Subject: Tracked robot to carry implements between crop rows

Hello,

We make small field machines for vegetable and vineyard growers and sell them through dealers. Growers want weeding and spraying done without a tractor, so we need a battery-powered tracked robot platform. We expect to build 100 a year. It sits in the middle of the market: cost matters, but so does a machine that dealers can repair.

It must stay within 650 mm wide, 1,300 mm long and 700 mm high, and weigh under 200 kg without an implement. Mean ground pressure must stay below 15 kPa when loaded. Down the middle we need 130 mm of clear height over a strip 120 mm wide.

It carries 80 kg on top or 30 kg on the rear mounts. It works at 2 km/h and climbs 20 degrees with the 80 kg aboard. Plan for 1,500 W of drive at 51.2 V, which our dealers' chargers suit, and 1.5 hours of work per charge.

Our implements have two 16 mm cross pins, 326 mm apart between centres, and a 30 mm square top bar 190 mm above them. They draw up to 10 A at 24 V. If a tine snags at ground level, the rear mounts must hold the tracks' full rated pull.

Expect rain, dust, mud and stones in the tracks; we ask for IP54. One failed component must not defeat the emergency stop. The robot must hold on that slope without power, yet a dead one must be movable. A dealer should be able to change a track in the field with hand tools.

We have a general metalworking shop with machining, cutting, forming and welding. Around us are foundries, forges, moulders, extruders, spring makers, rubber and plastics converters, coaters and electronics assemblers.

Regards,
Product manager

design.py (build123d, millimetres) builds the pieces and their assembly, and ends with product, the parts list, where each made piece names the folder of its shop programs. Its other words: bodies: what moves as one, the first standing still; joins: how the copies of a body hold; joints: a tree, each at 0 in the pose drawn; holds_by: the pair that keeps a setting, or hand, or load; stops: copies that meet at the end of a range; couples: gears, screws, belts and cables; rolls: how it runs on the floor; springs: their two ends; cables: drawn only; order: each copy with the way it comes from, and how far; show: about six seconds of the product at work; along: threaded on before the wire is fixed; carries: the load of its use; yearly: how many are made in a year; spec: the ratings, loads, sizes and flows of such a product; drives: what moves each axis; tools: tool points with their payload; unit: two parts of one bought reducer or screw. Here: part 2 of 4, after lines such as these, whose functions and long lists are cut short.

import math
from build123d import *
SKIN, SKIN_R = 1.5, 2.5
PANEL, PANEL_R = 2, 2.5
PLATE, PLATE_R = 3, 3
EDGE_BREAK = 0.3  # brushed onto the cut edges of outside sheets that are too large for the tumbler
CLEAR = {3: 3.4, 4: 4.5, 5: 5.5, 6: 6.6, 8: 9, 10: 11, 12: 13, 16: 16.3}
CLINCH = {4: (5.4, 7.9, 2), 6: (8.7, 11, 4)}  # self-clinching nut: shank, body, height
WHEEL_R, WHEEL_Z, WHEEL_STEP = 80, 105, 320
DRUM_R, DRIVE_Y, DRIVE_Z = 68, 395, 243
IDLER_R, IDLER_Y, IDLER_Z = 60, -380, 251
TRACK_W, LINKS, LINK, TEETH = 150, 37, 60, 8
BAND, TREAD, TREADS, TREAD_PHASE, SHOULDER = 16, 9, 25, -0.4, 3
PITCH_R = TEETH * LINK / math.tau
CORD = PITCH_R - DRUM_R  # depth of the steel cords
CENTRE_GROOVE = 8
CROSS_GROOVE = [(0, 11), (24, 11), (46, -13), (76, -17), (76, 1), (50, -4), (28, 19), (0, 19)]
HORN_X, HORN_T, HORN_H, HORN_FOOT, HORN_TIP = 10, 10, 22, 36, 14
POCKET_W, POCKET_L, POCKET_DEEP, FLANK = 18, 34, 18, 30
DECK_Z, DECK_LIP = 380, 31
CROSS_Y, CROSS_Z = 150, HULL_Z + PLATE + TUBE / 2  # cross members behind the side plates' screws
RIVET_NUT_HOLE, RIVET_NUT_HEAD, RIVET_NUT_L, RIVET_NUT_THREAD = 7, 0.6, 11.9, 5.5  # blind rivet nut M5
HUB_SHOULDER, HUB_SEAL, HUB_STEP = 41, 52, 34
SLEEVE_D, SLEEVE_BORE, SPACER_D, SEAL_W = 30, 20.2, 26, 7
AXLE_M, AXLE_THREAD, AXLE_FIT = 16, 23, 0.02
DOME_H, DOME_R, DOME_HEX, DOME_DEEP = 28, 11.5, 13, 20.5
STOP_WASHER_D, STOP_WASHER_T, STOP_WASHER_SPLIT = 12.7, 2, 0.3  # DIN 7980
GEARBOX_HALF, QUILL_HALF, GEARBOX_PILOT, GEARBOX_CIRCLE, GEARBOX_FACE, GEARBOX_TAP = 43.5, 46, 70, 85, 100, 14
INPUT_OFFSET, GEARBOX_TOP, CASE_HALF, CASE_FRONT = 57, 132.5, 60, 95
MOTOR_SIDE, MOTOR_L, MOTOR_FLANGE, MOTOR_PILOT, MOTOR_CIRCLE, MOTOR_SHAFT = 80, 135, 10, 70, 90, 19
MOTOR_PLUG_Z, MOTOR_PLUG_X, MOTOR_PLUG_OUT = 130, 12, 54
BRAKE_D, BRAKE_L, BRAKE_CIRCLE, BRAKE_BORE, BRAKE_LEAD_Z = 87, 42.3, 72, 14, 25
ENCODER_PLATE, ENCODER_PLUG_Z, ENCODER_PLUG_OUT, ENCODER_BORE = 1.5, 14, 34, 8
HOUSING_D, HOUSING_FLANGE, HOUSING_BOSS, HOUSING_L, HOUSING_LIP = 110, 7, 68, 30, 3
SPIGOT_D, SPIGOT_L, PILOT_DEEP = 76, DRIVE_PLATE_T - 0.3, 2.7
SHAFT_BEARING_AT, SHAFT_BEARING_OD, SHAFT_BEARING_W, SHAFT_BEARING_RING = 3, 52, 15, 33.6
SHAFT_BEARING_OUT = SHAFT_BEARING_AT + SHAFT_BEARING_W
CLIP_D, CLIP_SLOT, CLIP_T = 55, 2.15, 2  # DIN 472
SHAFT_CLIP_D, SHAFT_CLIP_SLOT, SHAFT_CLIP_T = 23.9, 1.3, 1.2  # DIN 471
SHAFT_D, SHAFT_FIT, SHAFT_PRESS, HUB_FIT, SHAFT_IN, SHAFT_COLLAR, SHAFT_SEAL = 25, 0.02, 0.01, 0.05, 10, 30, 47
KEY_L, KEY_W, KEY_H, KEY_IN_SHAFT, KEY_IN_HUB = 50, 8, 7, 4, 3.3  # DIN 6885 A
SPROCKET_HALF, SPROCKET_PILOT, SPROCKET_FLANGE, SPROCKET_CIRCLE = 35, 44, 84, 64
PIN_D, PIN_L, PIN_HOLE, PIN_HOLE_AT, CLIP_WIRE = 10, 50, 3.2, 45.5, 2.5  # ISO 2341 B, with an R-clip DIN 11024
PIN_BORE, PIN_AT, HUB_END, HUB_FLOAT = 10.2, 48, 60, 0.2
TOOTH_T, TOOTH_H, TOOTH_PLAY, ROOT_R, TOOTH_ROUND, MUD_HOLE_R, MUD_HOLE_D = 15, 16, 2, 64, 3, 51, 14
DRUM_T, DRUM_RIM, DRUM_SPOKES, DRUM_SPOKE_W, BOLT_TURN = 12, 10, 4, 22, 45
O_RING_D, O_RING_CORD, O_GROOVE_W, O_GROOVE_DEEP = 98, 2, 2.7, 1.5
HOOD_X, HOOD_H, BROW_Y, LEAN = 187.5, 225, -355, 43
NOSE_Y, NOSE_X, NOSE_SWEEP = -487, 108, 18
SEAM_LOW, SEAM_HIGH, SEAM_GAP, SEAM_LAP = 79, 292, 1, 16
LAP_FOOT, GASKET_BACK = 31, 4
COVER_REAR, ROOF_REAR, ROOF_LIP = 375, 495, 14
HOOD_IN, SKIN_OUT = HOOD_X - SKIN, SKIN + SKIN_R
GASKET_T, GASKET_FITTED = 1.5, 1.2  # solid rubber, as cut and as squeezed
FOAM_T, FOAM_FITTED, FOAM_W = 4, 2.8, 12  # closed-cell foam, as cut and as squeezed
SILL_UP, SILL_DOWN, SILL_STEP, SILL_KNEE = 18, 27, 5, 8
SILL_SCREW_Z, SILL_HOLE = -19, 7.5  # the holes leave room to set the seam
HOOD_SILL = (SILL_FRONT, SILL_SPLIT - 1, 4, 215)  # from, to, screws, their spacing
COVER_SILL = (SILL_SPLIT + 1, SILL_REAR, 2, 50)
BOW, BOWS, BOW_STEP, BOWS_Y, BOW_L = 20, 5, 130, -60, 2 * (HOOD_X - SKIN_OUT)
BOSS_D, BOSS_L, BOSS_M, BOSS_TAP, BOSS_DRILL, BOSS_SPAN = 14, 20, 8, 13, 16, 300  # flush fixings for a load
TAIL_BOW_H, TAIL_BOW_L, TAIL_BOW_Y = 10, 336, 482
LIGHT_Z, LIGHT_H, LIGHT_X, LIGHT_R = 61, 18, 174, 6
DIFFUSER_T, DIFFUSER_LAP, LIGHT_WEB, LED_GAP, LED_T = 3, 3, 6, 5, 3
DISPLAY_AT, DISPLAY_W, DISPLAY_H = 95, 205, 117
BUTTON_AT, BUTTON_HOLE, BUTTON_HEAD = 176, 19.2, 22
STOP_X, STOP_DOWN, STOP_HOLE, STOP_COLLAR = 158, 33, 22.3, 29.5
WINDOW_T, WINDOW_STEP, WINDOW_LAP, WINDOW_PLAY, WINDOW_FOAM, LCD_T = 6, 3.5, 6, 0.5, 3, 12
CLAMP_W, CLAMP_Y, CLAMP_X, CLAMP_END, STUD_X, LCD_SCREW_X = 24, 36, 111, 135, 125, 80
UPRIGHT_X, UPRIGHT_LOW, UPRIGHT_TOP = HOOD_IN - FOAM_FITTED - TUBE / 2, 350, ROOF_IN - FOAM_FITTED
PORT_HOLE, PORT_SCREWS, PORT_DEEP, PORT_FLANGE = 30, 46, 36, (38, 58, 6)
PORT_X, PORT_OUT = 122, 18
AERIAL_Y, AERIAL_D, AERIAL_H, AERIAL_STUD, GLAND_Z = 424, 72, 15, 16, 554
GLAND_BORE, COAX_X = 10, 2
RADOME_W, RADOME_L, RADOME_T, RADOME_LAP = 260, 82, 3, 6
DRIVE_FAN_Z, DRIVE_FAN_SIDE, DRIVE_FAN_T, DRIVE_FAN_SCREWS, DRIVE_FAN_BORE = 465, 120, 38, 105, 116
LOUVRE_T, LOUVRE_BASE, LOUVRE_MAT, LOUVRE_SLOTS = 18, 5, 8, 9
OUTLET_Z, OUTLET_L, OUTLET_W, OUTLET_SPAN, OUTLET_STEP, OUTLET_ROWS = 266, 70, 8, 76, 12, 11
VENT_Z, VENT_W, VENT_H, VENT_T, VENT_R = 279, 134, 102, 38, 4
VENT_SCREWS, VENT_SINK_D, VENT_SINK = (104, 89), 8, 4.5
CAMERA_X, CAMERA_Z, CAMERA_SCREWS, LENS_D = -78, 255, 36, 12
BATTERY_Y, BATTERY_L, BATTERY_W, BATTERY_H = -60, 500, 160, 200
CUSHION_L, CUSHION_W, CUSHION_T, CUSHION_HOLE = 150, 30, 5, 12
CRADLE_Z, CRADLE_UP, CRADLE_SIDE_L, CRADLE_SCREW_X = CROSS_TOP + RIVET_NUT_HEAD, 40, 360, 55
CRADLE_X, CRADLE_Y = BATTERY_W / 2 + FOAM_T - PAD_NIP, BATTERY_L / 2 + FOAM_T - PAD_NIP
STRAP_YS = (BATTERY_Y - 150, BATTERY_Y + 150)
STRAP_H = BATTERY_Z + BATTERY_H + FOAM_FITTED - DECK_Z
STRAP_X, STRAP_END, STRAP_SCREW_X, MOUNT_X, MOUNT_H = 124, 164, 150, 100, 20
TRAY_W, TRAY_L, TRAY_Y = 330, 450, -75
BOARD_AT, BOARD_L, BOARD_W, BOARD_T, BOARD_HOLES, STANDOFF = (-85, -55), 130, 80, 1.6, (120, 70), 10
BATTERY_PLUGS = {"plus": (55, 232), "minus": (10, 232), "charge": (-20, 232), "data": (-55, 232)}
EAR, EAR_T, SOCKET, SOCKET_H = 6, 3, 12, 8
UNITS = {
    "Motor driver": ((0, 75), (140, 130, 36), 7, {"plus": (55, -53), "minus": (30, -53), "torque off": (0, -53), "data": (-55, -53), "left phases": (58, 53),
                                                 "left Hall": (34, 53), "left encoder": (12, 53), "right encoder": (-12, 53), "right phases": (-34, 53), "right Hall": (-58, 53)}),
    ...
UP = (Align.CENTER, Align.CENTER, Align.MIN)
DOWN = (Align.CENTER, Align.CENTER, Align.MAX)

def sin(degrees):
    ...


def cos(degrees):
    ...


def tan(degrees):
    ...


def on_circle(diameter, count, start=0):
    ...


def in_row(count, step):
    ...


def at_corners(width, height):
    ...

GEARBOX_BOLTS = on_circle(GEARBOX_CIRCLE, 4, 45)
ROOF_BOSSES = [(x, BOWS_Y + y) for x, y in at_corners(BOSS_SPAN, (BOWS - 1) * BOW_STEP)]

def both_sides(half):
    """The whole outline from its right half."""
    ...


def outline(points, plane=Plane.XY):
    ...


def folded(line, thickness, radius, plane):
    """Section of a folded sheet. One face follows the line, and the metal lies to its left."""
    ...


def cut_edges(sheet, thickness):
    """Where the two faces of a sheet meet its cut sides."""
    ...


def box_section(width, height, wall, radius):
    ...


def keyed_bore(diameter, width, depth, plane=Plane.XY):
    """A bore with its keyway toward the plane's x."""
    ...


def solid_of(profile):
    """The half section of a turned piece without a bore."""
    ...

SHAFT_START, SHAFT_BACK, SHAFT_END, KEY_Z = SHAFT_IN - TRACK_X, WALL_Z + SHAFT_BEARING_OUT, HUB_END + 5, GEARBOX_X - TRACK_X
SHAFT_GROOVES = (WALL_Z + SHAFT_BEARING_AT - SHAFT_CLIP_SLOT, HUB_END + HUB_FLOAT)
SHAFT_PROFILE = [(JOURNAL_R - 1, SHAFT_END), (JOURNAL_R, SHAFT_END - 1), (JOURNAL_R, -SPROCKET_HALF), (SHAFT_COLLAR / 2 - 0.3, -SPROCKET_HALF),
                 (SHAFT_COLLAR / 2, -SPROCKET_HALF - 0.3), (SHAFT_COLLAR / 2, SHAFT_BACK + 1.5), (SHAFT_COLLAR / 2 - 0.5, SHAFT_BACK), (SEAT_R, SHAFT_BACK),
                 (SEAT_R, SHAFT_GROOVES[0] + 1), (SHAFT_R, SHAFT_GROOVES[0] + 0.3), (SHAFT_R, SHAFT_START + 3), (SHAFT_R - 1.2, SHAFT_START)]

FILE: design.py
def make_drive_shaft():
    """Keyed in the gearbox, and pinned to the sprocket's hub. The seal runs on its collar."""
    with BuildPart() as shaft:
        revolve(solid_of(SHAFT_PROFILE))
        with BuildSketch(Plane.XZ), Locations([(SHAFT_CLIP_D / 2, z) for z in SHAFT_GROOVES]):
            Rectangle(2, SHAFT_CLIP_SLOT, align=Align.MIN)
        revolve(mode=Mode.SUBTRACT)
        with BuildSketch(Plane.YZ.offset(SHAFT_D / 2 - KEY_IN_SHAFT)), Locations((0, KEY_Z)):
            SlotOverall(KEY_L, KEY_W, rotation=90)
        extrude(amount=KEY_H, mode=Mode.SUBTRACT)
        with Locations(Pos(0, 0, PIN_AT) * Rot(0, 90, 0)):
            Hole(PIN_BORE / 2)
    return shaft.part


PILOT_R = SPROCKET_PILOT / 2 - 0.05
HUB_PROFILE = [(PILOT_R - 1, HUB_END), (PILOT_R, HUB_END - 1), (PILOT_R, -TOOTH_T / 2), (SPROCKET_FLANGE / 2 - 0.5, -TOOTH_T / 2),
               (SPROCKET_FLANGE / 2, -TOOTH_T / 2 - 0.5), (SPROCKET_FLANGE / 2, 0.5 - 1.5 * TOOTH_T), (SPROCKET_FLANGE / 2 - 0.5, -1.5 * TOOTH_T),
               (PILOT_R, -1.5 * TOOTH_T), (PILOT_R, 1 - SPROCKET_HALF), (PILOT_R - 1, -SPROCKET_HALF)]


def make_sprocket_hub():
    """With its pin drawn it turns on the greased shaft, so that a robot without power can be pushed or towed."""
    with BuildPart() as hub:
        revolve(solid_of(HUB_PROFILE))
        Hole(SHAFT_D / 2)
        chamfer(hub.edges().filter_by(GeomType.CIRCLE).group_by(SortBy.RADIUS)[0], 0.6)
        with Locations(Pos(0, 0, PIN_AT) * Rot(0, 90, 0)):
            Hole(PIN_BORE / 2)
        with PolarLocations(SPROCKET_CIRCLE / 2, DRUM_SPOKES, BOLT_TURN):
            Hole(CLEAR[8] / 2)
    return hub.part


def sprocket_disc(shape, thickness):
    """One layer of the sprocket, bored for the hub and drilled for its four bolts."""
    with BuildPart() as disc:
        extrude(shape, thickness)
        with Locations((0, 0, thickness)):
            CounterSinkHole(SPROCKET_PILOT / 2, SPROCKET_PILOT / 2 + 0.6, counter_sink_angle=90)
        with PolarLocations(SPROCKET_CIRCLE / 2, DRUM_SPOKES, BOLT_TURN):
            Hole(CLEAR[8] / 2)
    return disc.part


def flank_point(radius):
    """On the involute that rolls into the track's straight pockets, with play on each side."""
    base, half = PITCH_R * cos(FLANK), POCKET_L / 2 - CORD * tan(FLANK) - TOOTH_PLAY
    pressure = math.acos(min(base / radius, 1))
    angle = half / PITCH_R + tan(FLANK) - math.radians(FLANK) - math.tan(pressure) + pressure
    return radius * math.cos(angle), radius * math.sin(angle)


def make_sprocket():
    """Eight teeth that push on the track's cores."""
    root, pitch, tip = (flank_point(radius) for radius in (ROOT_R - 1, PITCH_R, DRUM_R + TOOTH_H))
    with BuildSketch() as tooth:
        with BuildLine():
            Line((root[0], 0), root)
            ThreePointArc(root, pitch, tip)
            Line(tip, (tip[0], 0))
            mirror(about=Plane.XZ)
        make_face()
    with BuildSketch() as shape:
        Circle(ROOT_R)
        with PolarLocations(0, TEETH):
            add(tooth.sketch)
        fillet(shape.vertices(), TOOTH_ROUND)
        with PolarLocations(MUD_HOLE_R, TEETH):
            Circle(MUD_HOLE_D / 2, mode=Mode.SUBTRACT)
    return sprocket_disc(shape.sketch, TOOTH_T)


def make_sprocket_ring():
    with BuildSketch() as shape:
        Circle(SPROCKET_FLANGE / 2)
    return sprocket_disc(shape.sketch, TOOTH_T)


def make_sprocket_drum():
    with BuildSketch() as shape:
        Circle(DRUM_R)
        with BuildSketch(mode=Mode.SUBTRACT) as windows:
            Circle(DRUM_R - DRUM_RIM)
            Circle(SPROCKET_FLANGE / 2 + 1, mode=Mode.SUBTRACT)
            with PolarLocations(DRUM_R / 2, DRUM_SPOKES, BOLT_TURN):
                Rectangle(DRUM_R, DRUM_SPOKE_W, mode=Mode.SUBTRACT)
            fillet(windows.vertices(), 6)
    return sprocket_disc(shape.sketch, DRUM_T)


HOUSING_SEAL, PILOT_FLOOR = HOUSING_L - HOUSING_LIP, PILOT_DEEP - SPIGOT_L
HOUSING_OUTSIDE = [(HOUSING_BOSS / 2 - 2, HOUSING_L), (HOUSING_BOSS / 2, HOUSING_L - 2), (HOUSING_BOSS / 2, HOUSING_FLANGE), (HOUSING_D / 2 - 1, HOUSING_FLANGE),
                   (HOUSING_D / 2, HOUSING_FLANGE - 1), (HOUSING_D / 2, 0), (SPIGOT_D / 2, 0), (SPIGOT_D / 2, 0.5 - SPIGOT_L), (SPIGOT_D / 2 - 0.5, -SPIGOT_L)]
HOUSING_INSIDE = [(GEARBOX_PILOT / 2 + 0.3, -SPIGOT_L), (GEARBOX_PILOT / 2, 0.3 - SPIGOT_L), (GEARBOX_PILOT / 2, PILOT_FLOOR),
                  (SHAFT_BEARING_OD / 2 + 0.5, PILOT_FLOOR), (SHAFT_BEARING_OD / 2, PILOT_FLOOR + 0.8),
                  (SHAFT_BEARING_OD / 2, SHAFT_BEARING_OUT), (SHAFT_SEAL / 2 + 0.3, SHAFT_BEARING_OUT),
                  (SHAFT_SEAL / 2, SHAFT_BEARING_OUT + 1), (SHAFT_SEAL / 2, HOUSING_SEAL), (SHAFT_COLLAR / 2 + 0.5, HOUSING_SEAL), (SHAFT_COLLAR / 2 + 0.5, HOUSING_L)]


def make_bearing_housing():
    """Its spigot reaches through the drive plate and centres bearing and seal on the gearbox's pilot; its lip keeps weeds off the seal"""
    with BuildPart() as housing:
        revolve(outline(HOUSING_OUTSIDE + HOUSING_INSIDE, Plane.XZ))
        with Locations((0, 0, SHAFT_BEARING_AT)):
            Cylinder(CLIP_D / 2, CLIP_SLOT, align=DOWN, mode=Mode.SUBTRACT)
        with Locations(GEARBOX_BOLTS):
            Hole(CLEAR[8] / 2)
        with BuildSketch():  # groove for the O-ring on the drive plate
            Circle(O_RING_D / 2 + O_GROOVE_W)
            Circle(O_RING_D / 2, mode=Mode.SUBTRACT)
        extrude(amount=O_GROOVE_DEEP, mode=Mode.SUBTRACT)
    return housing.part


# ---------------------------------------------------------------- Battery and electronics carriers

def make_battery_cradle():
    """Folded up on all four sides, where foam pads with a slippery film guide the battery; the straps hold it down."""
    ends, sides = ([(-half, CRADLE_UP), (-half, 0), (half, 0), (half, CRADLE_UP)] for half in (CRADLE_Y + PANEL, CRADLE_X + PANEL))
    with BuildPart() as cradle:
        extrude(folded(ends, PANEL, PANEL_R, Plane.YZ.offset(-CUSHION_L / 2)), CUSHION_L)
        extrude(folded(sides, PANEL, PANEL_R, Plane.XZ.offset(-CRADLE_SIDE_L / 2)), CRADLE_SIDE_L)
        with Locations((0, -BATTERY_Y)), GridLocations(2 * CRADLE_SCREW_X, 2 * CROSS_Y, 2, 2):
            Hole(CLEAR[5] / 2)
    return cradle.part


def make_battery_cushion():
    """Lies over a cross member, round the heads of the cradle's screws."""
    with BuildPart() as cushion:
        with BuildSketch():
            RectangleRounded(CUSHION_L, CUSHION_W, 3)
            with GridLocations(2 * CRADLE_SCREW_X, 0, 2, 1):
                Circle(CUSHION_HOLE / 2, mode=Mode.SUBTRACT)
        extrude(amount=CUSHION_T)
    return cushion.part


def make_battery_pad():
    with BuildPart() as pad:
        with BuildSketch():
            RectangleRounded(CUSHION_L, CUSHION_W, 3)
        extrude(amount=FOAM_T)
    return pad.part


def hat_line(inside, end, high):
    """The underside of a strap with a foot at each end."""
    return [(-end, 0), (-inside, 0), (-inside, high), (inside, high), (inside, 0), (end, 0)]


def make_battery_strap():
    with BuildPart() as strap:
        extrude(folded(hat_line(STRAP_X, STRAP_END, STRAP_H), PLATE, PLATE_R, Plane.XZ.offset(-CUSHION_W / 2)), CUSHION_W)
        with GridLocations(2 * STRAP_SCREW_X, 0, 2, 1):
            Hole(7 / 2)
        with GridLocations(2 * MOUNT_X, 0, 2, 1):
            Hole(CLINCH[6][0] / 2)
    return strap.part


def unit_screws(name):
    """Where a unit's ears are screwed down, from its middle."""
    length, width, _ = UNITS[name][1]
    return at_corners(length + 2 * EAR, width - 20) if width > 85 else [(x, 0) for x in in_row(2, length + 2 * EAR)]


UNIT_SCREWS = [(x + dx, y + dy) for name, ((x, y), *_) in UNITS.items() for dx, dy in unit_screws(name)]
BOARD_MOUNTS = [(x, y) for x in in_row(3, BOARD_HOLES[0] / 2) for y in in_row(2, BOARD_HOLES[1])]
BOARD_SCREWS = [(BOARD_AT[0] + x, BOARD_AT[1] + y) for x, y in BOARD_MOUNTS]
MOUNTS = [(side * MOUNT_X, y) for y in STRAP_YS for side in (1, -1)]


def make_electronics_tray():
    with BuildPart() as tray:
        with BuildSketch():
            RectangleRounded(TRAY_W, TRAY_L, 10)
            with Locations((0, -TRAY_Y)):
                for places, diameter in ((UNIT_SCREWS, CLINCH[4][0]), (BOARD_SCREWS, CLEAR[3]), (MOUNTS, CLEAR[6])):
                    with Locations(places):
                        Circle(diameter / 2, mode=Mode.SUBTRACT)
        extrude(amount=PLATE)
    return tray.part


def make_controller_board():
    with BuildPart() as board:
        Box(BOARD_L, BOARD_W, BOARD_T, align=UP)
        with Locations(BOARD_MOUNTS):
            Hole(3.2 / 2)
    return board.part


# ---------------------------------------------------------------- Hood and rear cover: origin at deck level

FACET = Plane((0, BROW_Y, HOOD_H), (1, 0, 0), (0, -cos(LEAN), sin(LEAN)))
EAVE = HOOD_H - SKIN_OUT
SEAM_TOP = EAVE - 0.5  # from here the seam runs square into the fold
HOOD_LINE = [(HOOD_X, 0), (HOOD_X, HOOD_H), (-HOOD_X, HOOD_H), (-HOOD_X, 0)]


def facet_height(y):
    return HOOD_H - (BROW_Y - y) / tan(LEAN)


def nose_corner(setback):
    """Where the front meets a swept corner, so far behind the outer face."""
    return Vector(NOSE_X - setback * tan(NOSE_SWEEP / 2), NOSE_Y + setback)


def nose_y(x, setback=0):
    return nose_corner(setback).Y + (x - nose_corner(setback).X) * tan(NOSE_SWEEP)


def seam_y(z):
    return SEAM_LOW + (SEAM_HIGH - SEAM_LOW) * z / SEAM_TOP


def make_hood(brushed=True):
    """Roof, both sides and the sloping facet, folded from one blank. The facet's seams and corner reliefs are TIG-welded shut; they are drawn open"""
    brow = BROW_Y + SKIN_OUT * tan((90 - LEAN) / 2)
    front, edge, relief = nose_y(HOOD_IN), HOOD_IN - 0.2, 6
    side = [(front, 0), (SEAM_LOW, 0), (SEAM_HIGH, SEAM_TOP), (SEAM_HIGH, HOOD_H), (brow + 1, HOOD_H), (brow + 1, EAVE - 1),
            (BROW_Y - (SKIN_OUT + 1) * tan(LEAN), EAVE - 1), (front, facet_height(front))]
    fold = [(brow + 5, HOOD_H), (BROW_Y, HOOD_H), (BROW_Y - relief * sin(LEAN), HOOD_H - relief * cos(LEAN))]
    facet = [(x, (nose_y(x, SKIN) - BROW_Y) / sin(LEAN)) for x in (nose_corner(SKIN).X, edge)] + [(edge, -relief)]
    with BuildPart() as hood:
        extrude(folded(HOOD_LINE, SKIN, SKIN_R, Plane.XZ.offset(-SEAM_HIGH)), SEAM_HIGH - NOSE_Y)
        extrude(outline(side, Plane.YZ), HOOD_X, both=True, mode=Mode.INTERSECT)
        extrude(folded(fold, SKIN, SKIN_R, Plane.YZ), HOOD_X - SKIN_OUT - 0.5, both=True)
        extrude(outline(both_sides(facet), FACET), -SKIN)
        with BuildSketch(FACET):
            with Locations((0, -DISPLAY_AT)):
                RectangleRounded(DISPLAY_W, DISPLAY_H, 2)
            with Locations((0, -BUTTON_AT)):
                Circle(BUTTON_HOLE / 2)
            with Locations((STOP_X, -STOP_DOWN)):
                Circle(STOP_HOLE / 2)
        extrude(amount=-SKIN, mode=Mode.SUBTRACT)
        with Locations([(x, y, HOOD_H) for x, y in ROOF_BOSSES]):
            Hole(BOSS_D / 2, SKIN)
        if brushed:  # all but the roots of the welds along the facet and the nose
            chamfer(cut_edges(hood.part, SKIN).filter_by(lambda e: e.center().Y > BROW_Y or abs(abs(e.center().X) - HOOD_IN) > EDGE_BREAK), EDGE_BREAK)
    return hood.part


def nose_strip(setback, thickness, radius, low, high, reach, level_foot=False, end_round=0):
    """A strip folded round the nose out to x = reach. Its wings rise as the facet's lower edge does."""
    corner, way = nose_corner(setback), Vector(cos(NOSE_SWEEP), sin(NOSE_SWEEP))
    tangent = (radius + thickness) * tan(NOSE_SWEEP / 2)
    length = (reach - corner.X) / way.X - tangent
    rise = length * way.Y / tan(LEAN)
    wing = Plane(corner + way * tangent, way, (way.Y, -way.X, 0))
    with BuildPart() as strip:
        with Locations((0, corner.Y, low)):
            Box(corner.X - tangent, thickness, high - low, align=Align.MIN)
        revolve(strip.faces().sort_by(Axis.X)[-1], Axis((corner.X - tangent, corner.Y + radius + thickness, 0), (0, 0, 1)), NOSE_SWEEP)
        with BuildSketch(wing) as flat:
            Polygon((0, low), (length, low if level_foot else low + rise), (length, high + rise), (0, high), align=None)
            if end_round:
                fillet(flat.vertices().group_by(Axis.X)[-1], end_round)
        extrude(amount=-thickness)
        mirror(about=Plane.YZ)
    return strip.part


def make_nose_band(brushed=True):
    """Three windows for the light lie behind the diffuser, with a web at each fold"""
    low, high = LIGHT_Z + DIFFUSER_LAP, LIGHT_Z + LIGHT_H - DIFFUSER_LAP
    with BuildPart() as band:
        add(nose_strip(0, SKIN, SKIN_R, FOAM_FITTED, facet_height(NOSE_Y + SKIN), HOOD_IN, level_foot=True))
        add(nose_strip(0, SKIN, SKIN_R, low, high, LIGHT_X - DIFFUSER_LAP, end_round=LIGHT_R - DIFFUSER_LAP), mode=Mode.SUBTRACT)
        add(nose_strip(0, SKIN, SKIN_R, low, high, NOSE_X + LIGHT_WEB))
        with Locations((0, NOSE_Y, low)):
            Box(2 * (NOSE_X - LIGHT_WEB), 2 * SKIN, high - low, align=UP, mode=Mode.SUBTRACT)
        if brushed:  # round the outer face, and along the foot that stands on the gasket
            outer = band.faces().filter_by(lambda face: face.normal_at().Y < -0.5).edges()
            chamfer(cut_edges(band.part, SKIN).filter_by(lambda e: e in outer or e.center().Z < FOAM_T), EDGE_BREAK)
    return band.part


def make_light_diffuser():
    return nose_strip(-DIFFUSER_T, DIFFUSER_T, SKIN_OUT, LIGHT_Z, LIGHT_Z + LIGHT_H, LIGHT_X, end_round=LIGHT_R)


def make_light_carrier():
    """A tab at each end is welded to the hood's side"""
    setback, reach = LED_GAP + LED_T, HOOD_IN - SKIN_OUT * (1 - sin(NOSE_SWEEP))
    pivot = (HOOD_IN - SKIN_OUT, nose_y(reach, setback) + SKIN_OUT * cos(NOSE_SWEEP), 0)
    with BuildPart() as carrier:
        add(nose_strip(setback, SKIN, SKIN_R, LIGHT_Z - 6, LIGHT_Z + LIGHT_H, reach))
        revolve(carrier.faces().sort_by(Axis.X)[-1], Axis(pivot, (0, 0, 1)), 90 - NOSE_SWEEP)
        extrude(carrier.faces().sort_by(Axis.Y)[-1], SEAM_LAP)
        mirror(about=Plane.YZ)
    return carrier.part


def make_nose_gasket():
    reach, width = HOOD_IN - SKIN, 8
    front = [(x, nose_y(x, -1)) for x in (nose_corner(-1).X, reach)]
    back = [(x, nose_y(x, width)) for x in (reach, nose_corner(width).X)]
    with BuildPart() as gasket:
        extrude(outline(both_sides(front + back)), FOAM_T)
    return gasket.part


def sill(start, end, count, step):
    """A joggled strip: its top is spot-welded inside the side, its foot is screwed to the deck's lip."""
    line = [(-SILL_STEP, -SILL_DOWN), (-SILL_STEP, -SILL_KNEE), (0, -1), (0, SILL_UP)]
    with BuildPart() as strip:
        extrude(folded(line, SKIN, SKIN, Plane.XZ.offset((start - end) / 2)), end - start)
        with BuildSketch(Plane.YZ), Locations([(y, SILL_SCREW_Z) for y in in_row(count, step)]):
            Circle(SILL_HOLE / 2)
        extrude(amount=-2 * SILL_STEP, mode=Mode.SUBTRACT)
    return strip.part


def make_hood_sill():
    return sill(*HOOD_SILL)


def make_cover_sill():
    return sill(*COVER_SILL)


def lap_strip(length):
    """Welded inside the cover and joggled to hold a strip of foam behind the seam, which runs along x"""
    line = [(2 * SEAM_LAP, 0), (SEAM_LAP, 0), (SEAM_LAP / 2, -FOAM_FITTED), (-SEAM_LAP, -FOAM_FITTED)]
    with BuildPart() as lap:
        extrude(folded(line, SKIN, SKIN, Plane.YZ.offset(-length / 2)), length)
    return lap.part


def make_roof_lap():
    return lap_strip(BOW_L)


SEAM_SLOPE = math.degrees(math.atan2(SEAM_TOP, SEAM_HIGH - SEAM_LOW))
LAP_TOP = HOOD_H - 2 * SKIN - FOAM_FITTED - 0.3
LAP_L = (LAP_TOP - LAP_FOOT) / sin(SEAM_SLOPE)


def pointed(length, front):
    """A strip along the slanting seam, from the gasket's back to a front edge, cut to meet the roof."""
    return outline(both_sides([(length / 2 - (GASKET_BACK - y) / tan(SEAM_SLOPE), y) for y in (front, GASKET_BACK)]))


def make_side_lap():
    """Backs the slanting seam up to the roof's lap. It drains over the sill, outside the deck"""
    with BuildPart() as lap:
        add(lap_strip(LAP_L - 2 * (2 * SEAM_LAP - GASKET_BACK) / tan(SEAM_SLOPE)))
        extrude(Pos(0, 0, -FOAM_FITTED) * pointed(LAP_L, -SEAM_LAP), -SKIN)
    return lap.part


def make_seam_gasket():
    with BuildPart() as gasket:
        extrude(pointed(LAP_L + 6, GASKET_BACK - FOAM_W), FOAM_T)
    return gasket.part


def make_roof_bow():
    with BuildPart() as bow:
        extrude(box_section(BOW, BOW, SKIN, SKIN_R), BOW_L / 2, both=True)
        with BuildSketch(Plane.ZX), GridLocations(BOSS_SPAN, 0, 2, 1):
            Circle(BOSS_D / 2)
        extrude(amount=BOW, mode=Mode.SUBTRACT)
    return bow.part


BOSS_R = BOSS_D / 2 - 0.1
BOSS_PROFILE = [(BOSS_R - 0.3, 0), (BOSS_R, -0.3), (BOSS_R, 0.5 - BOSS_L), (BOSS_R - 0.5, -BOSS_L)]


def make_roof_boss():
    """A blind thread for a load carrier. It stands in a bow and is welded flush into the roof"""
    with BuildPart() as boss:
        revolve(solid_of(BOSS_PROFILE))
        Hole(BOSS_M / 2, BOSS_TAP)
        Hole(6.8 / 2, BOSS_DRILL)
    return boss.part


def make_tail_bow():
    with BuildPart() as bow:
        extrude(box_section(BOW, TAIL_BOW_H, SKIN, SKIN_R), TAIL_BOW_L / 2, both=True)
    return bow.part


def make_rear_cover(brushed=True):
    """Stays on over the motors when the hood is off; its roof runs on and rests on the upper brackets."""
    side = [(SEAM_LOW + SEAM_GAP, 0), (COVER_REAR, 0), (COVER_REAR, HOOD_H - ROOF_LIP), (ROOF_REAR, HOOD_H - ROOF_LIP),
            (ROOF_REAR, HOOD_H), (SEAM_HIGH + SEAM_GAP, HOOD_H), (SEAM_HIGH + SEAM_GAP, SEAM_TOP)]
    with BuildPart() as cover:
        extrude(folded(HOOD_LINE, SKIN, SKIN_R, Plane.XZ.offset(-ROOF_REAR)), ROOF_REAR)
        extrude(outline(side, Plane.YZ), HOOD_X, both=True, mode=Mode.INTERSECT)
        with BuildSketch(Plane.XY.offset(HOOD_H)), Locations((0, AERIAL_Y)):
            RectangleRounded(RADOME_W, RADOME_L, 8)
        extrude(amount=-SKIN, mode=Mode.SUBTRACT)
        if brushed:
            chamfer(cut_edges(cover.part, SKIN), EDGE_BREAK)
    return cover.part


RADOME_FACE = (RADOME_W - 2 * WINDOW_PLAY, RADOME_L - 2 * WINDOW_PLAY, 8)
RADOME_FLANGE = (RADOME_W + 2 * RADOME_LAP, RADOME_L + 2 * RADOME_LAP, 8)


def make_radome():
    """Lets the aerial see the sky. It is bonded under the roof with polyurethane"""
    return flush_pane(RADOME_FACE, RADOME_FLANGE, SKIN, RADOME_T)


def make_roof_gasket():
    with BuildPart() as gasket:
        Box(2 * HOOD_IN, FOAM_W, FOAM_T, align=UP)
    return gasket.part


def make_side_gasket():
    with BuildPart() as gasket:
        Box(FOAM_W, UPRIGHT_TOP - DECK_Z, FOAM_T, align=UP)
    return gasket.part


WINDOW_FLANGE = (DISPLAY_W + 2 * WINDOW_LAP, DISPLAY_H + 2 * WINDOW_LAP, 4)
WINDOW_FACE = (DISPLAY_W - 2 * WINDOW_PLAY, DISPLAY_H - 2 * WINDOW_PLAY, 2)


def flush_pane(face, flange, step, thickness):
    """Stepped, so that it lies flush in the sheet. Origin: its outer face."""
    with BuildPart() as pane:
        with BuildSketch():
            RectangleRounded(*face)
        extrude(amount=-step)
        with BuildSketch(Plane.XY.offset(-thickness)):
            RectangleRounded(*flange)
        extrude(amount=thickness - step)
    return pane.part


def make_display_window():
    return flush_pane(WINDOW_FACE, WINDOW_FLANGE, WINDOW_STEP, WINDOW_T)


def make_display_gasket():
    with BuildPart() as gasket:
        with BuildSketch():
            RectangleRounded(*WINDOW_FLANGE)
            RectangleRounded(DISPLAY_W, DISPLAY_H, 2, mode=Mode.SUBTRACT)
        extrude(amount=WINDOW_FOAM)
    return gasket.part


def ring_gasket(inside, outside):
    with BuildPart() as gasket:
        Cylinder(outside / 2, GASKET_T, align=UP)
        Hole(inside / 2)
    return gasket.part


def make_stop_gasket():
    return ring_gasket(STOP_HOLE, STOP_COLLAR)


def make_button_gasket():
    return ring_gasket(BUTTON_HOLE, BUTTON_HEAD)


def make_display_clamp():
    with BuildPart() as clamp:
        extrude(folded(hat_line(CLAMP_X, CLAMP_END, WINDOW_T + LCD_T - SKIN), SKIN, SKIN, Plane.XZ.offset(-CLAMP_W / 2)), CLAMP_W)
        with GridLocations(2 * STUD_X, 0, 2, 1):
            Hole(6 / 2)
        with GridLocations(2 * LCD_SCREW_X, 0, 2, 1):
            Hole(CLEAR[3] / 2)
    return clamp.part


# ---------------------------------------------------------------- Bought: rubber track

LOOP = [(DRIVE_Y, DRIVE_Z, DRUM_R), (IDLER_Y, IDLER_Z, IDLER_R), (-WHEEL_STEP, WHEEL_Z, WHEEL_R), (WHEEL_STEP, WHEEL_Z, WHEEL_R)]
# The outward direction of the straight run that leaves each wheel
RUNS = [math.degrees(math.atan2(b[1] - a[1], b[0] - a[0]) - math.acos((a[2] - b[2]) / math.dist(a[:2], b[:2]))) for a, b in zip(LOOP, LOOP[1:] + LOOP[:1])]


def loop_point(k, angle, depth):
    y, z, radius = LOOP[k % len(LOOP)]
    return Vector(y + (radius + depth) * cos(angle), z + (radius + depth) * sin(angle))


def loop_face(depth):
    """All that lies inside the track, out to a depth in its rubber."""
    with BuildSketch(Plane.YZ) as face:
        with BuildLine():
            for k, (y, z, radius) in enumerate(LOOP):
                CenterArc((y, z), radius + depth, RUNS[k - 1], (RUNS[k] - RUNS[k - 1]) % 360)
                Line(loop_point(k, RUNS[k], depth), loop_point(k + 1, RUNS[k], depth))
        make_face()
    return face.sketch


def loop_places(count, phase=0):
    """Even steps along the cords, from the sprocket's rearmost tooth: on the inner face, z outward."""
    spans = []
    for k, (_, _, radius) in enumerate(LOOP):
        wrap = (RUNS[k] - RUNS[k - 1]) % 360
        run = loop_point(k + 1, RUNS[k], 0) - loop_point(k, RUNS[k], 0)
        spans += [(math.radians(wrap) * (radius + CORD), k, RUNS[k - 1], wrap, Vector()), (run.length, k, RUNS[k], 0, run)]
    whole, first, places = sum(span[0] for span in spans), math.radians(-RUNS[-1] % 360) * PITCH_R, []
    for step in range(count):
        left = (first + (step + phase) * whole / count) % whole
        for length, k, start, wrap, run in spans:
            if left < length:
                angle = start + wrap * left / length
                point = loop_point(k, angle, 0) + run * (left / length)
                places.append(Plane((0, point.X, point.Y), (1, 0, 0), (0, cos(angle), sin(angle))).location)
                break
            left -= length
    return places


def make_track():
    """Tread blocks in two staggered rows, a window for each tooth, and two horns on each core. Cords and cores are part of the rubber"""
    with BuildPart() as grooves:
        for way in (1, -1):
            extrude(outline([(way * x, -way * y) for x, y in CROSS_GROOVE], Plane.XY.offset(BAND + 1)), 2 * TREAD)
    with BuildPart() as pocket:
        shape = both_sides([(POCKET_L / 2 - min(depth, POCKET_DEEP) * tan(FLANK), depth) for depth in (-5, POCKET_DEEP, BAND + TREAD + 1)])
        extrude(outline(shape, Plane.YZ), POCKET_W / 2, both=True)
    with BuildPart() as horns:
        extrude(outline(both_sides([(HORN_TIP / 2, -HORN_H), (HORN_FOOT / 2, 1)]), Plane.YZ.offset(HORN_X)), HORN_T)
        mirror(about=Plane.YZ)
    with BuildPart() as track:
        extrude(loop_face(BAND + TREAD), TRACK_W / 2, both=True)
        chamfer(track.faces().filter_by(Axis.X).edges(), SHOULDER)
        extrude(loop_face(BAND + 2 * TREAD) - loop_face(BAND - 1), CENTRE_GROOVE / 2, both=True, mode=Mode.SUBTRACT)
        extrude(loop_face(0), TRACK_W, both=True, mode=Mode.SUBTRACT)
        with Locations(loop_places(TREADS, TREAD_PHASE)):
            add(grooves.part, mode=Mode.SUBTRACT)
        with Locations(loop_places(LINKS)):
            add(pocket.part, mode=Mode.SUBTRACT)
        with Locations(loop_places(LINKS, 0.5)):
            add(horns.part)
    return track.part


# ---------------------------------------------------------------- Bought: drive

MOTOR_SCREWS = on_circle(MOTOR_CIRCLE, 4, 45)
BRAKE_SCREWS = on_circle(BRAKE_CIRCLE, 3, 90)
PINION_R, PINION_L, INPUT_R, INPUT_TOP, QUILL_R, GEAR_HALF = 17, 40, 14.5, GEARBOX_TOP - 4, 20, 15
GEAR_R = INPUT_OFFSET - PINION_R - 0.5


def make_gearbox_housing():
    """Origin: the middle of the output axis, which is x. It mounts on either side."""
    with BuildPart() as housing:
        with BuildSketch(Plane.YZ), Locations(((CASE_HALF - CASE_FRONT) / 2, 0)):
            RectangleRounded(CASE_HALF + CASE_FRONT, 2 * CASE_HALF, 10)
        extrude(amount=GEARBOX_HALF - 1, both=True)
        Cylinder(GEARBOX_FACE / 2, 2 * GEARBOX_HALF, rotation=(0, 90, 0))
        Cylinder(GEARBOX_PILOT / 2 - 0.02, 2 * QUILL_HALF, rotation=(0, 90, 0))
        with BuildSketch(Plane.XY.offset(CASE_HALF - 10)), Locations((0, -CASE_FRONT)):  # the helical stage
            RectangleRounded(72, 105, 25, align=(Align.CENTER, Align.MIN))
        extrude(amount=45)
        with Locations((0, -INPUT_OFFSET, GEARBOX_TOP)):
            Cylinder(30, GEARBOX_TOP - CASE_HALF, align=DOWN)
            Box(MOTOR_SIDE, MOTOR_SIDE, 16, align=DOWN)
            Hole(MOTOR_PILOT / 2 + 0.02, 3.5)
            Hole(INPUT_R + 0.05, GEARBOX_TOP)
            with Locations(MOTOR_SCREWS):
                Hole(6 / 2, 14)
        with Locations((0, -INPUT_OFFSET, 0)):
            Cylinder(PINION_R + 0.05, PINION_L + 0.2, mode=Mode.SUBTRACT)
        Cylinder(QUILL_R + 0.05, 3 * GEARBOX_HALF, rotation=(0, 90, 0), mode=Mode.SUBTRACT)
        Cylinder(GEAR_R + 2, 2 * GEAR_HALF + 0.2, rotation=(0, 90, 0), mode=Mode.SUBTRACT)
        with Locations(Plane.YZ.offset(GEARBOX_HALF), Plane.YZ.offset(-GEARBOX_HALF)), Locations(GEARBOX_BOLTS):
            Hole(8 / 2, GEARBOX_TAP)
    return housing.part


def make_gearbox_output():
    """Hypoid wheel on its hollow shaft, without teeth and bearings"""
    with BuildPart() as output:
        Cylinder(QUILL_R, 2 * QUILL_HALF)
        Cylinder(GEAR_R, 2 * GEAR_HALF)
        extrude(keyed_bore(SHAFT_D, KEY_W, KEY_IN_HUB), 2 * GEARBOX_HALF, both=True, mode=Mode.SUBTRACT)
    return output.part

def make_gearbox_input():
    """Input sleeve, helical stage and hypoid pinion as one shaft"""
    with BuildPart() as shaft:
        Cylinder(PINION_R, PINION_L)
        Cylinder(INPUT_R, INPUT_TOP, align=UP)
        extrude(keyed_bore(MOTOR_SHAFT, 6, 2.8, Plane.XY.offset(INPUT_TOP)), -34, mode=Mode.SUBTRACT)
    return shaft.part


ROTOR_PROFILE = [(3.5, MOTOR_L + 60), (ENCODER_BORE / 2, MOTOR_L + 59.5), (ENCODER_BORE / 2, MOTOR_L + 30),
                 (BRAKE_BORE / 2 - 0.5, MOTOR_L + 30), (BRAKE_BORE / 2, MOTOR_L + 29.5), (BRAKE_BORE / 2, 110), (22, 110), (22, 20),
                 (MOTOR_SHAFT / 2, 20), (MOTOR_SHAFT / 2, -34), (MOTOR_SHAFT / 2 - 1, -35)]


def make_motor_stator():
    """80 mm servo frame. Origin: the flange's face."""
    with BuildPart() as stator:
        with BuildSketch():
            RectangleRounded(MOTOR_SIDE, MOTOR_SIDE, 5)
        extrude(amount=MOTOR_L)
        with BuildSketch(Plane.XY.offset(MOTOR_FLANGE)), GridLocations(MOTOR_SIDE, MOTOR_SIDE, 2, 2):
            RectangleRounded(31, 31, 7)
        extrude(amount=MOTOR_L, mode=Mode.SUBTRACT)
        Cylinder(MOTOR_PILOT / 2, 3, align=DOWN)
        for x, radius in ((MOTOR_PLUG_X, 10), (-MOTOR_PLUG_X, 7)):  # angled power and Hall sockets
            with Locations((x, -MOTOR_PLUG_OUT, MOTOR_PLUG_Z)):
                Cylinder(radius, 32, align=DOWN)
            with BuildSketch(Plane.XZ), Locations((x, MOTOR_PLUG_Z - 20)):
                Rectangle(1.5 * radius, 1.5 * radius)
            extrude(amount=MOTOR_PLUG_OUT)
        revolve(solid_of([(BRAKE_BORE / 2 + 0.03, MOTOR_L), (BRAKE_BORE / 2 + 0.03, 110.1), (22.5, 110.1), (22.5, 19.9),
                          (MOTOR_SHAFT / 2 + 0.03, 19.9), (MOTOR_SHAFT / 2 + 0.03, -3)]), mode=Mode.SUBTRACT)
        with Locations(MOTOR_SCREWS):
            Hole(CLEAR[6] / 2)
        with Locations([(x, y, MOTOR_L) for x, y in BRAKE_SCREWS]):
            Hole(4 / 2, 10)
    return stator.part


def make_motor_rotor():
    with BuildPart() as rotor:
        revolve(solid_of(ROTOR_PROFILE))
        with Locations((MOTOR_SHAFT / 2, 0, -19)):
            Box(5, 6, 25)  # key for the gearbox
        with Locations((BRAKE_BORE / 2, 0, MOTOR_L + 15)):
            Box(4, 5, 16)  # key for the brake
    return rotor.part


def make_brake_body():
    """Flange and coil, held apart by three sleeves."""
    with BuildPart() as body:
        Cylinder(BRAKE_D / 2, 6, align=UP)
        with Locations((0, 0, BRAKE_L)):
            Cylinder(BRAKE_D / 2, 25.1, align=DOWN)
            chamfer(body.edges().group_by(Axis.Z)[-1], 0.9)
            Hole(26, 0.8)
        with Locations(BRAKE_SCREWS):
            Cylinder(4, BRAKE_L, align=UP)
            Hole(4.3 / 2)
        Hole(12.5)
    return body.part


def make_brake_armature():
    with BuildPart() as armature:
        with Locations((0, 0, 12.2)):  # drawn to the coil: the brake is off
            Cylinder(BRAKE_D / 2 - 0.5, 5, align=UP)
        with Locations(BRAKE_SCREWS):
            Hole(4.2)
        Hole(12.5)
    return armature.part


def make_brake_disc():
    with BuildPart() as disc:
        with Locations((0, 0, 6.2)):
            Cylinder(31, 5.8, align=UP)
            Cylinder(12, 18, align=UP)
        extrude(keyed_bore(BRAKE_BORE, 5, 2.3), BRAKE_L, mode=Mode.SUBTRACT)
    return disc.part


ENCODER_SCREW = Pos(0, -ENCODER_BORE / 2 - 3, 5) * Rot(90, 0, 0)


def make_encoder_body():
    with BuildPart() as body:
        Cylinder(BRAKE_D / 2 - 1.5, ENCODER_PLATE, align=UP)
        Cylinder(24, 24, align=UP)
        with BuildSketch(Plane.XZ), Locations((0, ENCODER_PLUG_Z)):
            Circle(6)
        extrude(amount=ENCODER_PLUG_OUT)
        Hole(7.55, 20)
        with Locations(ENCODER_SCREW * Pos(0, 0, 10)):  # way in for the hub's set screw
            Hole(2, 12)
        with Locations((0, 0, 11)):
            Cylinder(19, 3, mode=Mode.SUBTRACT)
        with Locations(BRAKE_SCREWS):
            Hole(4.3 / 2)
    return body.part


def make_encoder_disc():
    with BuildPart() as disc:
        Cylinder(7.5, 17, align=UP)
        with Locations((0, 0, 11)):
            Cylinder(18, 2)
        Hole(ENCODER_BORE / 2)
        with Locations(ENCODER_SCREW):
            Hole(3 / 2, 4)
    return disc.part


def make_drive_pin():
    """Origin: under its head."""
    r = PIN_D / 2 - 0.02
    with BuildPart() as pin:
        revolve(solid_of([(8, 4), (9, 3), (9, 0), (r, 0), (r, 2 - PIN_L), (r - 0.8, -PIN_L)]))
        with Locations(Pos(0, 0, -PIN_HOLE_AT) * Rot(0, 90, 0)):
            Hole(PIN_HOLE / 2)
    return pin.part


def make_pin_clip():
    """Its straight leg lies along x in the pin's cross hole; the other springs round the pin."""
    grip, loop, bend, y, tip = (PIN_D + CLIP_WIRE) / 2, 6, 5, 8, 18
    x = math.sqrt((grip + bend) ** 2 - y ** 2)
    eye = Vector(-x - math.sqrt((bend + loop) ** 2 - (y - loop) ** 2), loop)
    joints = [eye + (Vector(-x, y) - eye).normalized() * loop, *[Vector(way * x, y).normalized() * grip for way in (-1, 1)], (x + 0.8 * bend, y - 0.6 * bend)]
    with BuildPart() as clip:
        with BuildLine() as wire:
            run = Line((tip, 0), (eye.X, 0))
            for joint in joints:
                run = TangentArc(run @ 1, joint, tangent=run % 1)
        with BuildSketch(Plane.YZ.offset(tip)):
            Circle(CLIP_WIRE / 2)
        sweep(path=wire.line)
    return clip.part


def make_set_screw(d, length):
    with BuildPart() as screw:
        revolve(solid_of(shank(d, length)))
        with BuildSketch():
            RegularPolygon(d / 4, 6, major_radius=False)
        extrude(amount=-0.4 * length, mode=Mode.SUBTRACT)
    return screw.part


def make_key():
    with BuildPart() as key:
        with BuildSketch():
            SlotOverall(KEY_L, KEY_W)
        extrude(amount=KEY_H)
        chamfer(key.faces().filter_by(Axis.Z).edges(), 0.3)
    return key.part


def make_bearing_inner_ring(bore, shoulder, width):
    with BuildPart() as ring:
        Cylinder(shoulder / 2, width, align=UP)
        Hole(bore / 2)
    return ring.part


def make_bearing_outer_ring(outside, shoulder, width):
    with BuildPart() as ring:
        Cylinder(outside / 2, width, align=UP)
        Hole(shoulder / 2 + 0.05)
        with Locations((0, 0, 0), (0, 0, width)):
            Hole(outside / 2 - 3.5, 0.3)
    return ring.part


def make_circlip():
    with BuildPart() as clip:
        with BuildSketch():
            Circle(CLIP_D / 2)
            with Locations((0, -1)):
                Circle(CLIP_D / 2 - 3.7, mode=Mode.SUBTRACT)
            with Locations((0, 5 - CLIP_D / 2)), GridLocations(13, 0, 2, 1):
                Circle(2.9)
                Circle(1.25, mode=Mode.SUBTRACT)
            Rectangle(7.6, CLIP_D, align=(Align.CENTER, Align.MAX), mode=Mode.SUBTRACT)
        extrude(amount=CLIP_T)
    return clip.part


def make_shaft_circlip():
    inner = SHAFT_CLIP_D / 2
    with BuildPart() as clip:
        with BuildSketch():
            with Locations((0, 0.6)):
                Circle(inner + 2.4)
            with Locations((0, -inner - 1.6)), GridLocations(8.2, 0, 2, 1):
                Circle(2.1)
                Circle(1, mode=Mode.SUBTRACT)
            Circle(inner, mode=Mode.SUBTRACT)
            Rectangle(4.2, SHAFT_CLIP_D, align=(Align.CENTER, Align.MAX), mode=Mode.SUBTRACT)
        extrude(amount=SHAFT_CLIP_T)
    return clip.part


def lip_seal(shaft, bore):
    """DIN 3760 AS, with its air side on z = 0."""
    r, out = shaft / 2, bore / 2
    section = [(r + 1.5, 0), (out - 0.6, 0), (out, 0.7), (out, SEAL_W - 0.7), (out - 0.6, SEAL_W), (out - 2.2, SEAL_W), (out - 2.2, 2), (r + 2.4, 2),
               (r + 2.4, 6.6), (r + 1.6, 6.6), (r, 5), (r + 1.4, 1.6), (r, 0.7), (r, 0.3)]
    with BuildPart() as seal:
        revolve(outline(section, Plane.XZ))
    return seal.part


def make_wheel_seal():
    return lip_seal(SLEEVE_D, HUB_SEAL)


def make_shaft_seal():
    return lip_seal(SHAFT_COLLAR, SHAFT_SEAL)


def make_o_ring():
    with BuildPart() as ring:
        Torus((O_RING_D + O_RING_CORD) / 2, O_RING_CORD / 2)
    return ring.part



def sockets(places, height):
    """Keyed sockets with their plugs in, standing on a case."""
    with BuildSketch(Plane.XY.offset(height)) as sketch, Locations(list(places)):
        RectangleRounded(SOCKET, SOCKET, 2)
        with Locations((SOCKET / 2, 0)):
            Rectangle(2, 3)
    return sketch.sketch


def make_battery():
    with BuildPart() as battery:
        Box(BATTERY_W, BATTERY_L, BATTERY_H, align=UP)
        fillet(battery.edges().filter_by(Axis.Z), 8)
        chamfer(battery.edges().group_by(Axis.Z)[0], 3)
        with Locations((0, 0, BATTERY_H)), GridLocations(0, BATTERY_L - 110, 1, 2):
            Box(90, 26, 40, mode=Mode.SUBTRACT)  # hand grips
        extrude(sockets(BATTERY_PLUGS.values(), BATTERY_H), SOCKET_H)
    return battery.part


def make_unit(name):
    """A cased unit of the electronics, with ears for its screws."""
    _, (length, width, height), fins, plugs = UNITS[name]
    with BuildPart() as unit:
        with BuildSketch():
            RectangleRounded(length + 4 * EAR, width, 3)
            with Locations(unit_screws(name)):
                Circle(CLEAR[4] / 2, mode=Mode.SUBTRACT)
        extrude(amount=EAR_T)
        with BuildSketch():
            RectangleRounded(length, width, 3)
        extrude(amount=height)
        if fins:
            with Locations((0, 0, height)), GridLocations(0, 11, 1, fins):
                Box(length, 6, 16, mode=Mode.SUBTRACT)
        extrude(sockets(plugs.values(), height), SOCKET_H)
    return unit.part


def panel_body(front):
    """A flanged body for the rear panel, which stands out by front."""
    with BuildPart() as body:
        with BuildSketch():
            RectangleRounded(*PORT_FLANGE)
            with GridLocations(0, PORT_SCREWS, 1, 2):
                Circle(CLEAR[4] / 2, mode=Mode.SUBTRACT)
        extrude(amount=EAR_T)
        Cylinder(PORT_HOLE / 2 + 2, front, align=UP)
        Cylinder(PORT_HOLE / 2, PORT_DEEP, align=DOWN)
    return body.part


def panel_socket(shell, poles, keys):
    """Takes a plug with a shell of that diameter and keys at those angles."""
    with BuildPart() as socket:
        add(panel_body(PORT_OUT))
        with BuildSketch(Plane.XY.offset(PORT_OUT)):
            Circle(shell / 2)
            Circle(shell / 2 - 3, mode=Mode.SUBTRACT)
            with Locations([Rot(0, 0, angle) * Pos(shell / 2, 0) for angle in keys]):
                Rectangle(3, 3)
            with PolarLocations(shell / 5, poles, 90):
                Circle(1.8)
        extrude(amount=-12, mode=Mode.SUBTRACT)
    return socket.part


def make_charge_socket():
    return panel_socket(28, 3, (90,))


def make_tool_socket():
    return panel_socket(20, 2, (210, 330))


def make_socket_cap():
    """Origin: the socket's mouth. Its tether is left out"""
    r = PORT_HOLE / 2 + 1.5
    with BuildPart() as cap:
        revolve(solid_of([(r + 1, 2), (r + 2, 1), (r + 2, -8), (r + 1, -8), (r, -7), (r, 0)]))
    return cap.part


def make_gland():
    with BuildPart() as gland:
        revolve(solid_of([(7.6, 25), (10.6, 19), (10.6, 5.5), (7.6, 5.5), (7.6, 0), (8, 0), (8, -8)]))
        with BuildSketch():
            RegularPolygon(19 / 2, 6, major_radius=False)
        extrude(amount=3.5)
        Hole(GLAND_BORE / 2)
    return gland.part


def make_gland_insert():
    """Seals and grips the aerial's two leads."""
    with BuildPart() as insert:
        Cylinder(GLAND_BORE / 2 + 0.4, 9)
        with GridLocations(2 * COAX_X, 0, 2, 1):
            Hole(3 / 2)
    return insert.part


def make_isolator_body():
    with BuildPart() as body:
        add(panel_body(10))
        with Locations((0, 0, 10)):
            Hole(5.05, 16)
        Cylinder(9.05, 6.2, mode=Mode.SUBTRACT)
    return body.part


def make_isolator_knob():
    with BuildPart() as knob:
        with Locations((0, 0, 10.1)):
            Cylinder(5, 13, align=DOWN)
            Cylinder(16, 5, align=UP)
            Box(9, 31, 20, align=UP)
        Cylinder(9, 6)  # the cam inside
        fillet(knob.edges().group_by(Axis.Z)[-1], 2)
    return knob.part


def make_aerial():
    with BuildPart() as aerial:
        Cylinder(AERIAL_D / 2, AERIAL_H, align=UP)
        fillet(aerial.edges().sort_by(Axis.Z)[-1], 6)
        Cylinder(16 / 2, AERIAL_STUD, align=DOWN)
    return aerial.part


def make_camera():
    """Its barrel stands beside the vent, under the bumper, and ends in a flush window ahead of the grille. Origin: its face on the inside of the hull."""
    with BuildPart() as camera:
        Box(18, CAMERA_SCREWS + 8, EAR_T, align=DOWN)
        Box(18, 26, 16, align=DOWN)
        Cylinder(LENS_D / 2, PLATE + VENT_T + 1, align=UP)
        with GridLocations(0, CAMERA_SCREWS, 1, 2):
            Hole(CLEAR[3] / 2)
    return camera.part


def make_fan_frame(side, thickness, screws, bore):
    with BuildPart() as frame:
        with BuildSketch(Plane.XY, Plane.XY.offset(thickness - 4)):
            RectangleRounded(side, side, 3.5)
        extrude(amount=4)
        Cylinder(side / 2 - 0.2, thickness, align=UP)
        Hole(bore / 2)
        with GridLocations(screws, screws, 2, 2):
            Cylinder(3.6, thickness, align=UP)
            Hole(4.3 / 2)
        with BuildSketch():  # the motor on its struts
            Circle(0.22 * side)
            Rectangle(side, 4)
            Rectangle(4, side)
        extrude(amount=3)
        Cylinder(2, thickness - 7, align=UP)
    return frame.part


def make_fan_rotor(side, thickness):
    with BuildPart() as rotor:
        with Locations((0, 0, thickness / 2 + 1.5)):
            Cylinder(0.22 * side, thickness - 4)
            with PolarLocations(0.31 * side, 7):
                Box(0.27 * side, side / 4, 1.2, rotation=(45, 0, 0))
        Hole(2.05, thickness - 6.9)
    return rotor.part


def make_drive_filter():
    """The mat inside the louvre."""
    with BuildPart() as mat:
        with BuildSketch(Plane.XY.offset(LOUVRE_BASE)):
            RectangleRounded(DRIVE_FAN_BORE, DRIVE_FAN_BORE, 36)
        extrude(amount=LOUVRE_MAT)
    return mat.part


def make_drive_louvre():
    """Finger guard and snap-on cover as one piece, with straight slats"""
    with BuildPart() as louvre:
        with BuildSketch():
            RectangleRounded(DRIVE_FAN_SIDE, DRIVE_FAN_SIDE, 3.5)
            for y in in_row(LOUVRE_SLOTS, OUTLET_STEP):
                with Locations((0, y)):
                    SlotOverall(108 if abs(y) < 40 else 84, OUTLET_W, mode=Mode.SUBTRACT)
        extrude(amount=LOUVRE_T)
        add(make_drive_filter(), mode=Mode.SUBTRACT)
        with Locations((0, 0, LOUVRE_T)), GridLocations(DRIVE_FAN_SCREWS, DRIVE_FAN_SCREWS, 2, 2):
            CounterBoreHole(CLEAR[4] / 2, VENT_SINK_D / 2, LOUVRE_T - LOUVRE_BASE)
    return louvre.part


LCD_SCREWS = at_corners(2 * LCD_SCREW_X, 2 * CLAMP_Y)


def make_display():
    """Origin: its front glass."""
    with BuildPart() as display:
        Box(DISPLAY_W + 8, DISPLAY_H + 8, LCD_T, align=DOWN)
        Box(90, 44, LCD_T + 8, align=DOWN)
        extrude(sockets([(0, 0)], -LCD_T - 8), -SOCKET_H)
        with Locations([(x, y, -LCD_T) for x, y in LCD_SCREWS]):
            Hole(3 / 2, LCD_T / 2)
    return display.part


def make_led_strip():
    return nose_strip(LED_GAP, LED_T, SKIN_OUT, LIGHT_Z + DIFFUSER_LAP, LIGHT_Z + LIGHT_H - DIFFUSER_LAP, LIGHT_X - 5)


def make_stop_body():
    with BuildPart() as body:
        Cylinder(STOP_COLLAR / 2, 11, align=UP)
        fillet(body.edges().group_by(Axis.Z)[-1], 1.2)
        Cylinder(22 / 2, 13, align=DOWN)
        with Locations((0, 0, 11)):
            Hole(9.15, 5.8)
    return body.part


def make_stop_head():
    with BuildPart() as head:
        with Locations((0, 0, 20)):
            Cylinder(30 / 2, 19, align=UP)
        fillet(head.edges().group_by(Axis.Z)[-1], 9.5)
        fillet(head.edges().group_by(Axis.Z)[0], 1.5)
        with Locations((0, 0, 10.2)):
            Cylinder(9, 12, align=UP)
    return head.part


def make_stop_nut():
    with BuildPart() as nut:
        with Locations((0, 0, -PANEL)):
            Cylinder(29 / 2, 6, align=DOWN)
        with PolarLocations(29 / 2, 12):
            Hole(1.4)
        Hole(22 / 2)
    return nut.part


def make_stop_contacts():
    with BuildPart() as contacts:
        with Locations((0, 0, -13)):
            Box(29.5, 29.5, 6, align=DOWN)
            with GridLocations(10, 0, 2, 1):
                Box(9.7, 38, 34, align=DOWN)
        with Locations((0, 0, -47)), GridLocations(10, 28, 2, 2):
            Hole(3.2, 1)
    return contacts.part


def make_button_body():
    with BuildPart() as body:
        revolve(solid_of([(10.2, 2), (BUTTON_HEAD / 2, 1.2), (BUTTON_HEAD / 2, 0), (9.5, 0), (9.5, -16), (8.5, -16), (8.5, -30)]))
        with Locations((0, 0, -30)), GridLocations(4.75, 4.5, 3, 2):
            Box(0.5, 2.8, 7, align=DOWN)
        with Locations((0, 0, 2)):
            Hole(7.35, 5)
    return body.part


def make_button_cap():
    with BuildPart() as cap:
        with Locations((0, 0, -0.5)):
            Cylinder(14.5 / 2, 2.8, align=UP)
    return cap.part


def make_button_nut():
    with BuildPart() as nut:
        with BuildSketch(Plane.XY.offset(-PANEL)):
            RegularPolygon(22 / 2, 6, major_radius=False)
            Circle(19 / 2, mode=Mode.SUBTRACT)
        extrude(amount=-3)
    return nut.part


# ---------------------------------------------------------------- Bought: small parts

ACROSS_FLATS = {3: 5.5, 4: 7, 8: 13, 12: 18, 16: 24}
CAP_HEADS = {3: (5.5, 2.5), 4: (7, 3), 5: (8.5, 4), 6: (10, 5), 8: (13, 6), 10: (16, 8)}  # ISO 4762: head, key
BUTTON_HEADS = {5: (9.5, 2.75, 3), 6: (10.5, 3.3, 4), 8: (14, 4.4, 5)}  # ISO 7380: head, height, key


def shank(d, length):
    return [(d / 2, 0), (d / 2, 0.1 * d - length), (0.4 * d, -length)]


def hexagon(d, height):
    flats = ACROSS_FLATS[d]
    with BuildPart() as blank:
        revolve(solid_of([(flats / 2 - 0.1, height), (0.6 * flats, height - 0.07 * flats), (0.6 * flats, 0.07 * flats), (flats / 2 - 0.1, 0)]))
        with BuildSketch():
            RegularPolygon(flats / 2, 6, major_radius=False)
        extrude(amount=height, mode=Mode.INTERSECT)
    return blank.part


def make_cap_screw(d, length):
    head, key = CAP_HEADS[d]
    with BuildPart() as screw:
        revolve(solid_of([(head / 2 - 0.1 * d, d), (head / 2, 0.9 * d), (head / 2, 0), *shank(d, length)]))
        with BuildSketch(Plane.XY.offset(d)):
            RegularPolygon(key / 2, 6, major_radius=False)
        extrude(amount=-0.55 * d, mode=Mode.SUBTRACT)
    return screw.part


def make_button_screw(d, length):
    head, height, key = BUTTON_HEADS[d]
    with BuildPart() as screw:
        with BuildSketch(Plane.XZ):
            with BuildLine():
                Polyline((head / 2, 0.15 * height), (head / 2, 0), *shank(d, length), (0, -length), (0, height), (0.62 * key, height))
                RadiusArc((0.62 * key, height), (head / 2, 0.15 * height), head / 2)
            make_face()
        revolve()
        with BuildSketch(Plane.XY.offset(height)):
            RegularPolygon(key / 2, 6, major_radius=False)
        extrude(amount=-0.6 * height, mode=Mode.SUBTRACT)
    return screw.part


def make_hex_bolt(d, length, head):
    with BuildPart() as bolt:
        add(hexagon(d, head))
        revolve(solid_of(shank(d, length)))
    return bolt.part


def make_nut(d, height):
    with BuildPart() as nut:
        add(hexagon(d, height))
        Hole(d / 2)
    return nut.part


def make_stop_washer():
    """A split ring of square section, pressed flat. It lifts the stop screw's head through the guide's wall."""
    with BuildPart() as washer:
        with BuildSketch():
            Circle(STOP_WASHER_D / 2)
            Circle(STOP_WASHER_D / 2 - STOP_WASHER_T, mode=Mode.SUBTRACT)
            Rectangle(STOP_WASHER_D, STOP_WASHER_SPLIT, align=(Align.MIN, Align.CENTER), mode=Mode.SUBTRACT)
        extrude(amount=STOP_WASHER_T)
    return washer.part


def make_rivet_nut():
    """Setting folds its neck to a collar behind the wall; it is drawn straight"""
    with BuildPart() as nut:
        revolve(solid_of([(7.9 / 2, RIVET_NUT_HEAD), (7.9 / 2, 0), *shank(RIVET_NUT_HOLE, RIVET_NUT_L)]))
        with Locations((0, 0, RIVET_NUT_HEAD)):
            CounterBoreHole(5 / 2, 5.6 / 2, RIVET_NUT_HEAD + RIVET_NUT_L - RIVET_NUT_THREAD)
    return nut.part


def make_standoff():
    with BuildPart() as standoff:
        add(make_nut(3, STANDOFF), rotation=(0, 0, 30))
    return standoff.part


def make_locking_nut(d):
    metal, whole = {8: (6.8, 9.2), 12: (10.8, 14.4)}[d]
    with BuildPart() as nut:
        add(hexagon(d, metal))
        with Locations((0, 0, metal)):
            Cone(0.47 * ACROSS_FLATS[d], 0.4 * ACROSS_FLATS[d], whole - metal, align=UP)
        Hole(d / 2)
    return nut.part


def make_dome_nut():
    with BuildPart() as nut:
        add(hexagon(AXLE_M, DOME_HEX))
        with BuildSketch(Plane.XZ):
            with BuildLine():
                Polyline((0, DOME_H), (0, DOME_HEX), (DOME_R, DOME_HEX), (DOME_R, DOME_H - DOME_R))
                RadiusArc((0, DOME_H), (DOME_R, DOME_H - DOME_R), DOME_R)
            make_face()
        revolve()
        Hole(AXLE_M / 2, DOME_DEEP)
    return nut.part


def make_clinch_nut(d):
    neck, body, height = CLINCH[d]
    with BuildPart() as nut:
        Cylinder(body / 2, height, align=UP)
        Cylinder(neck / 2, 0.9, align=DOWN)
        Hole(d / 2)
    return nut.part


def make_flange_nut():
    with BuildPart() as nut:
        add(hexagon(4, 4.6))
        revolve(solid_of([(3.4, 1.5), (5, 0.8), (5, 0)]))
        Hole(4 / 2)
    return nut.part


def make_weld_stud():
    with BuildPart() as stud:
        revolve(solid_of([(1.6, 10), (2, 9.6), (2, 2), (1.8, 2), (1.8, 1), (2.75, 1), (2.75, 0)]))
    return stud.part


def make_mount_stud():
    with BuildPart() as plate:
        revolve(solid_of([(12.2, 2), (12.2, 0), *shank(6, 18)]))
    return plate.part


def make_mount_rubber():
    with BuildPart() as rubber:
        with Locations((0, 0, 2)):
            Cylinder(25 / 2, MOUNT_H - 4, align=UP)
        with Locations((0, 0, MOUNT_H)):
            Hole(4.7, 7)
    return rubber.part
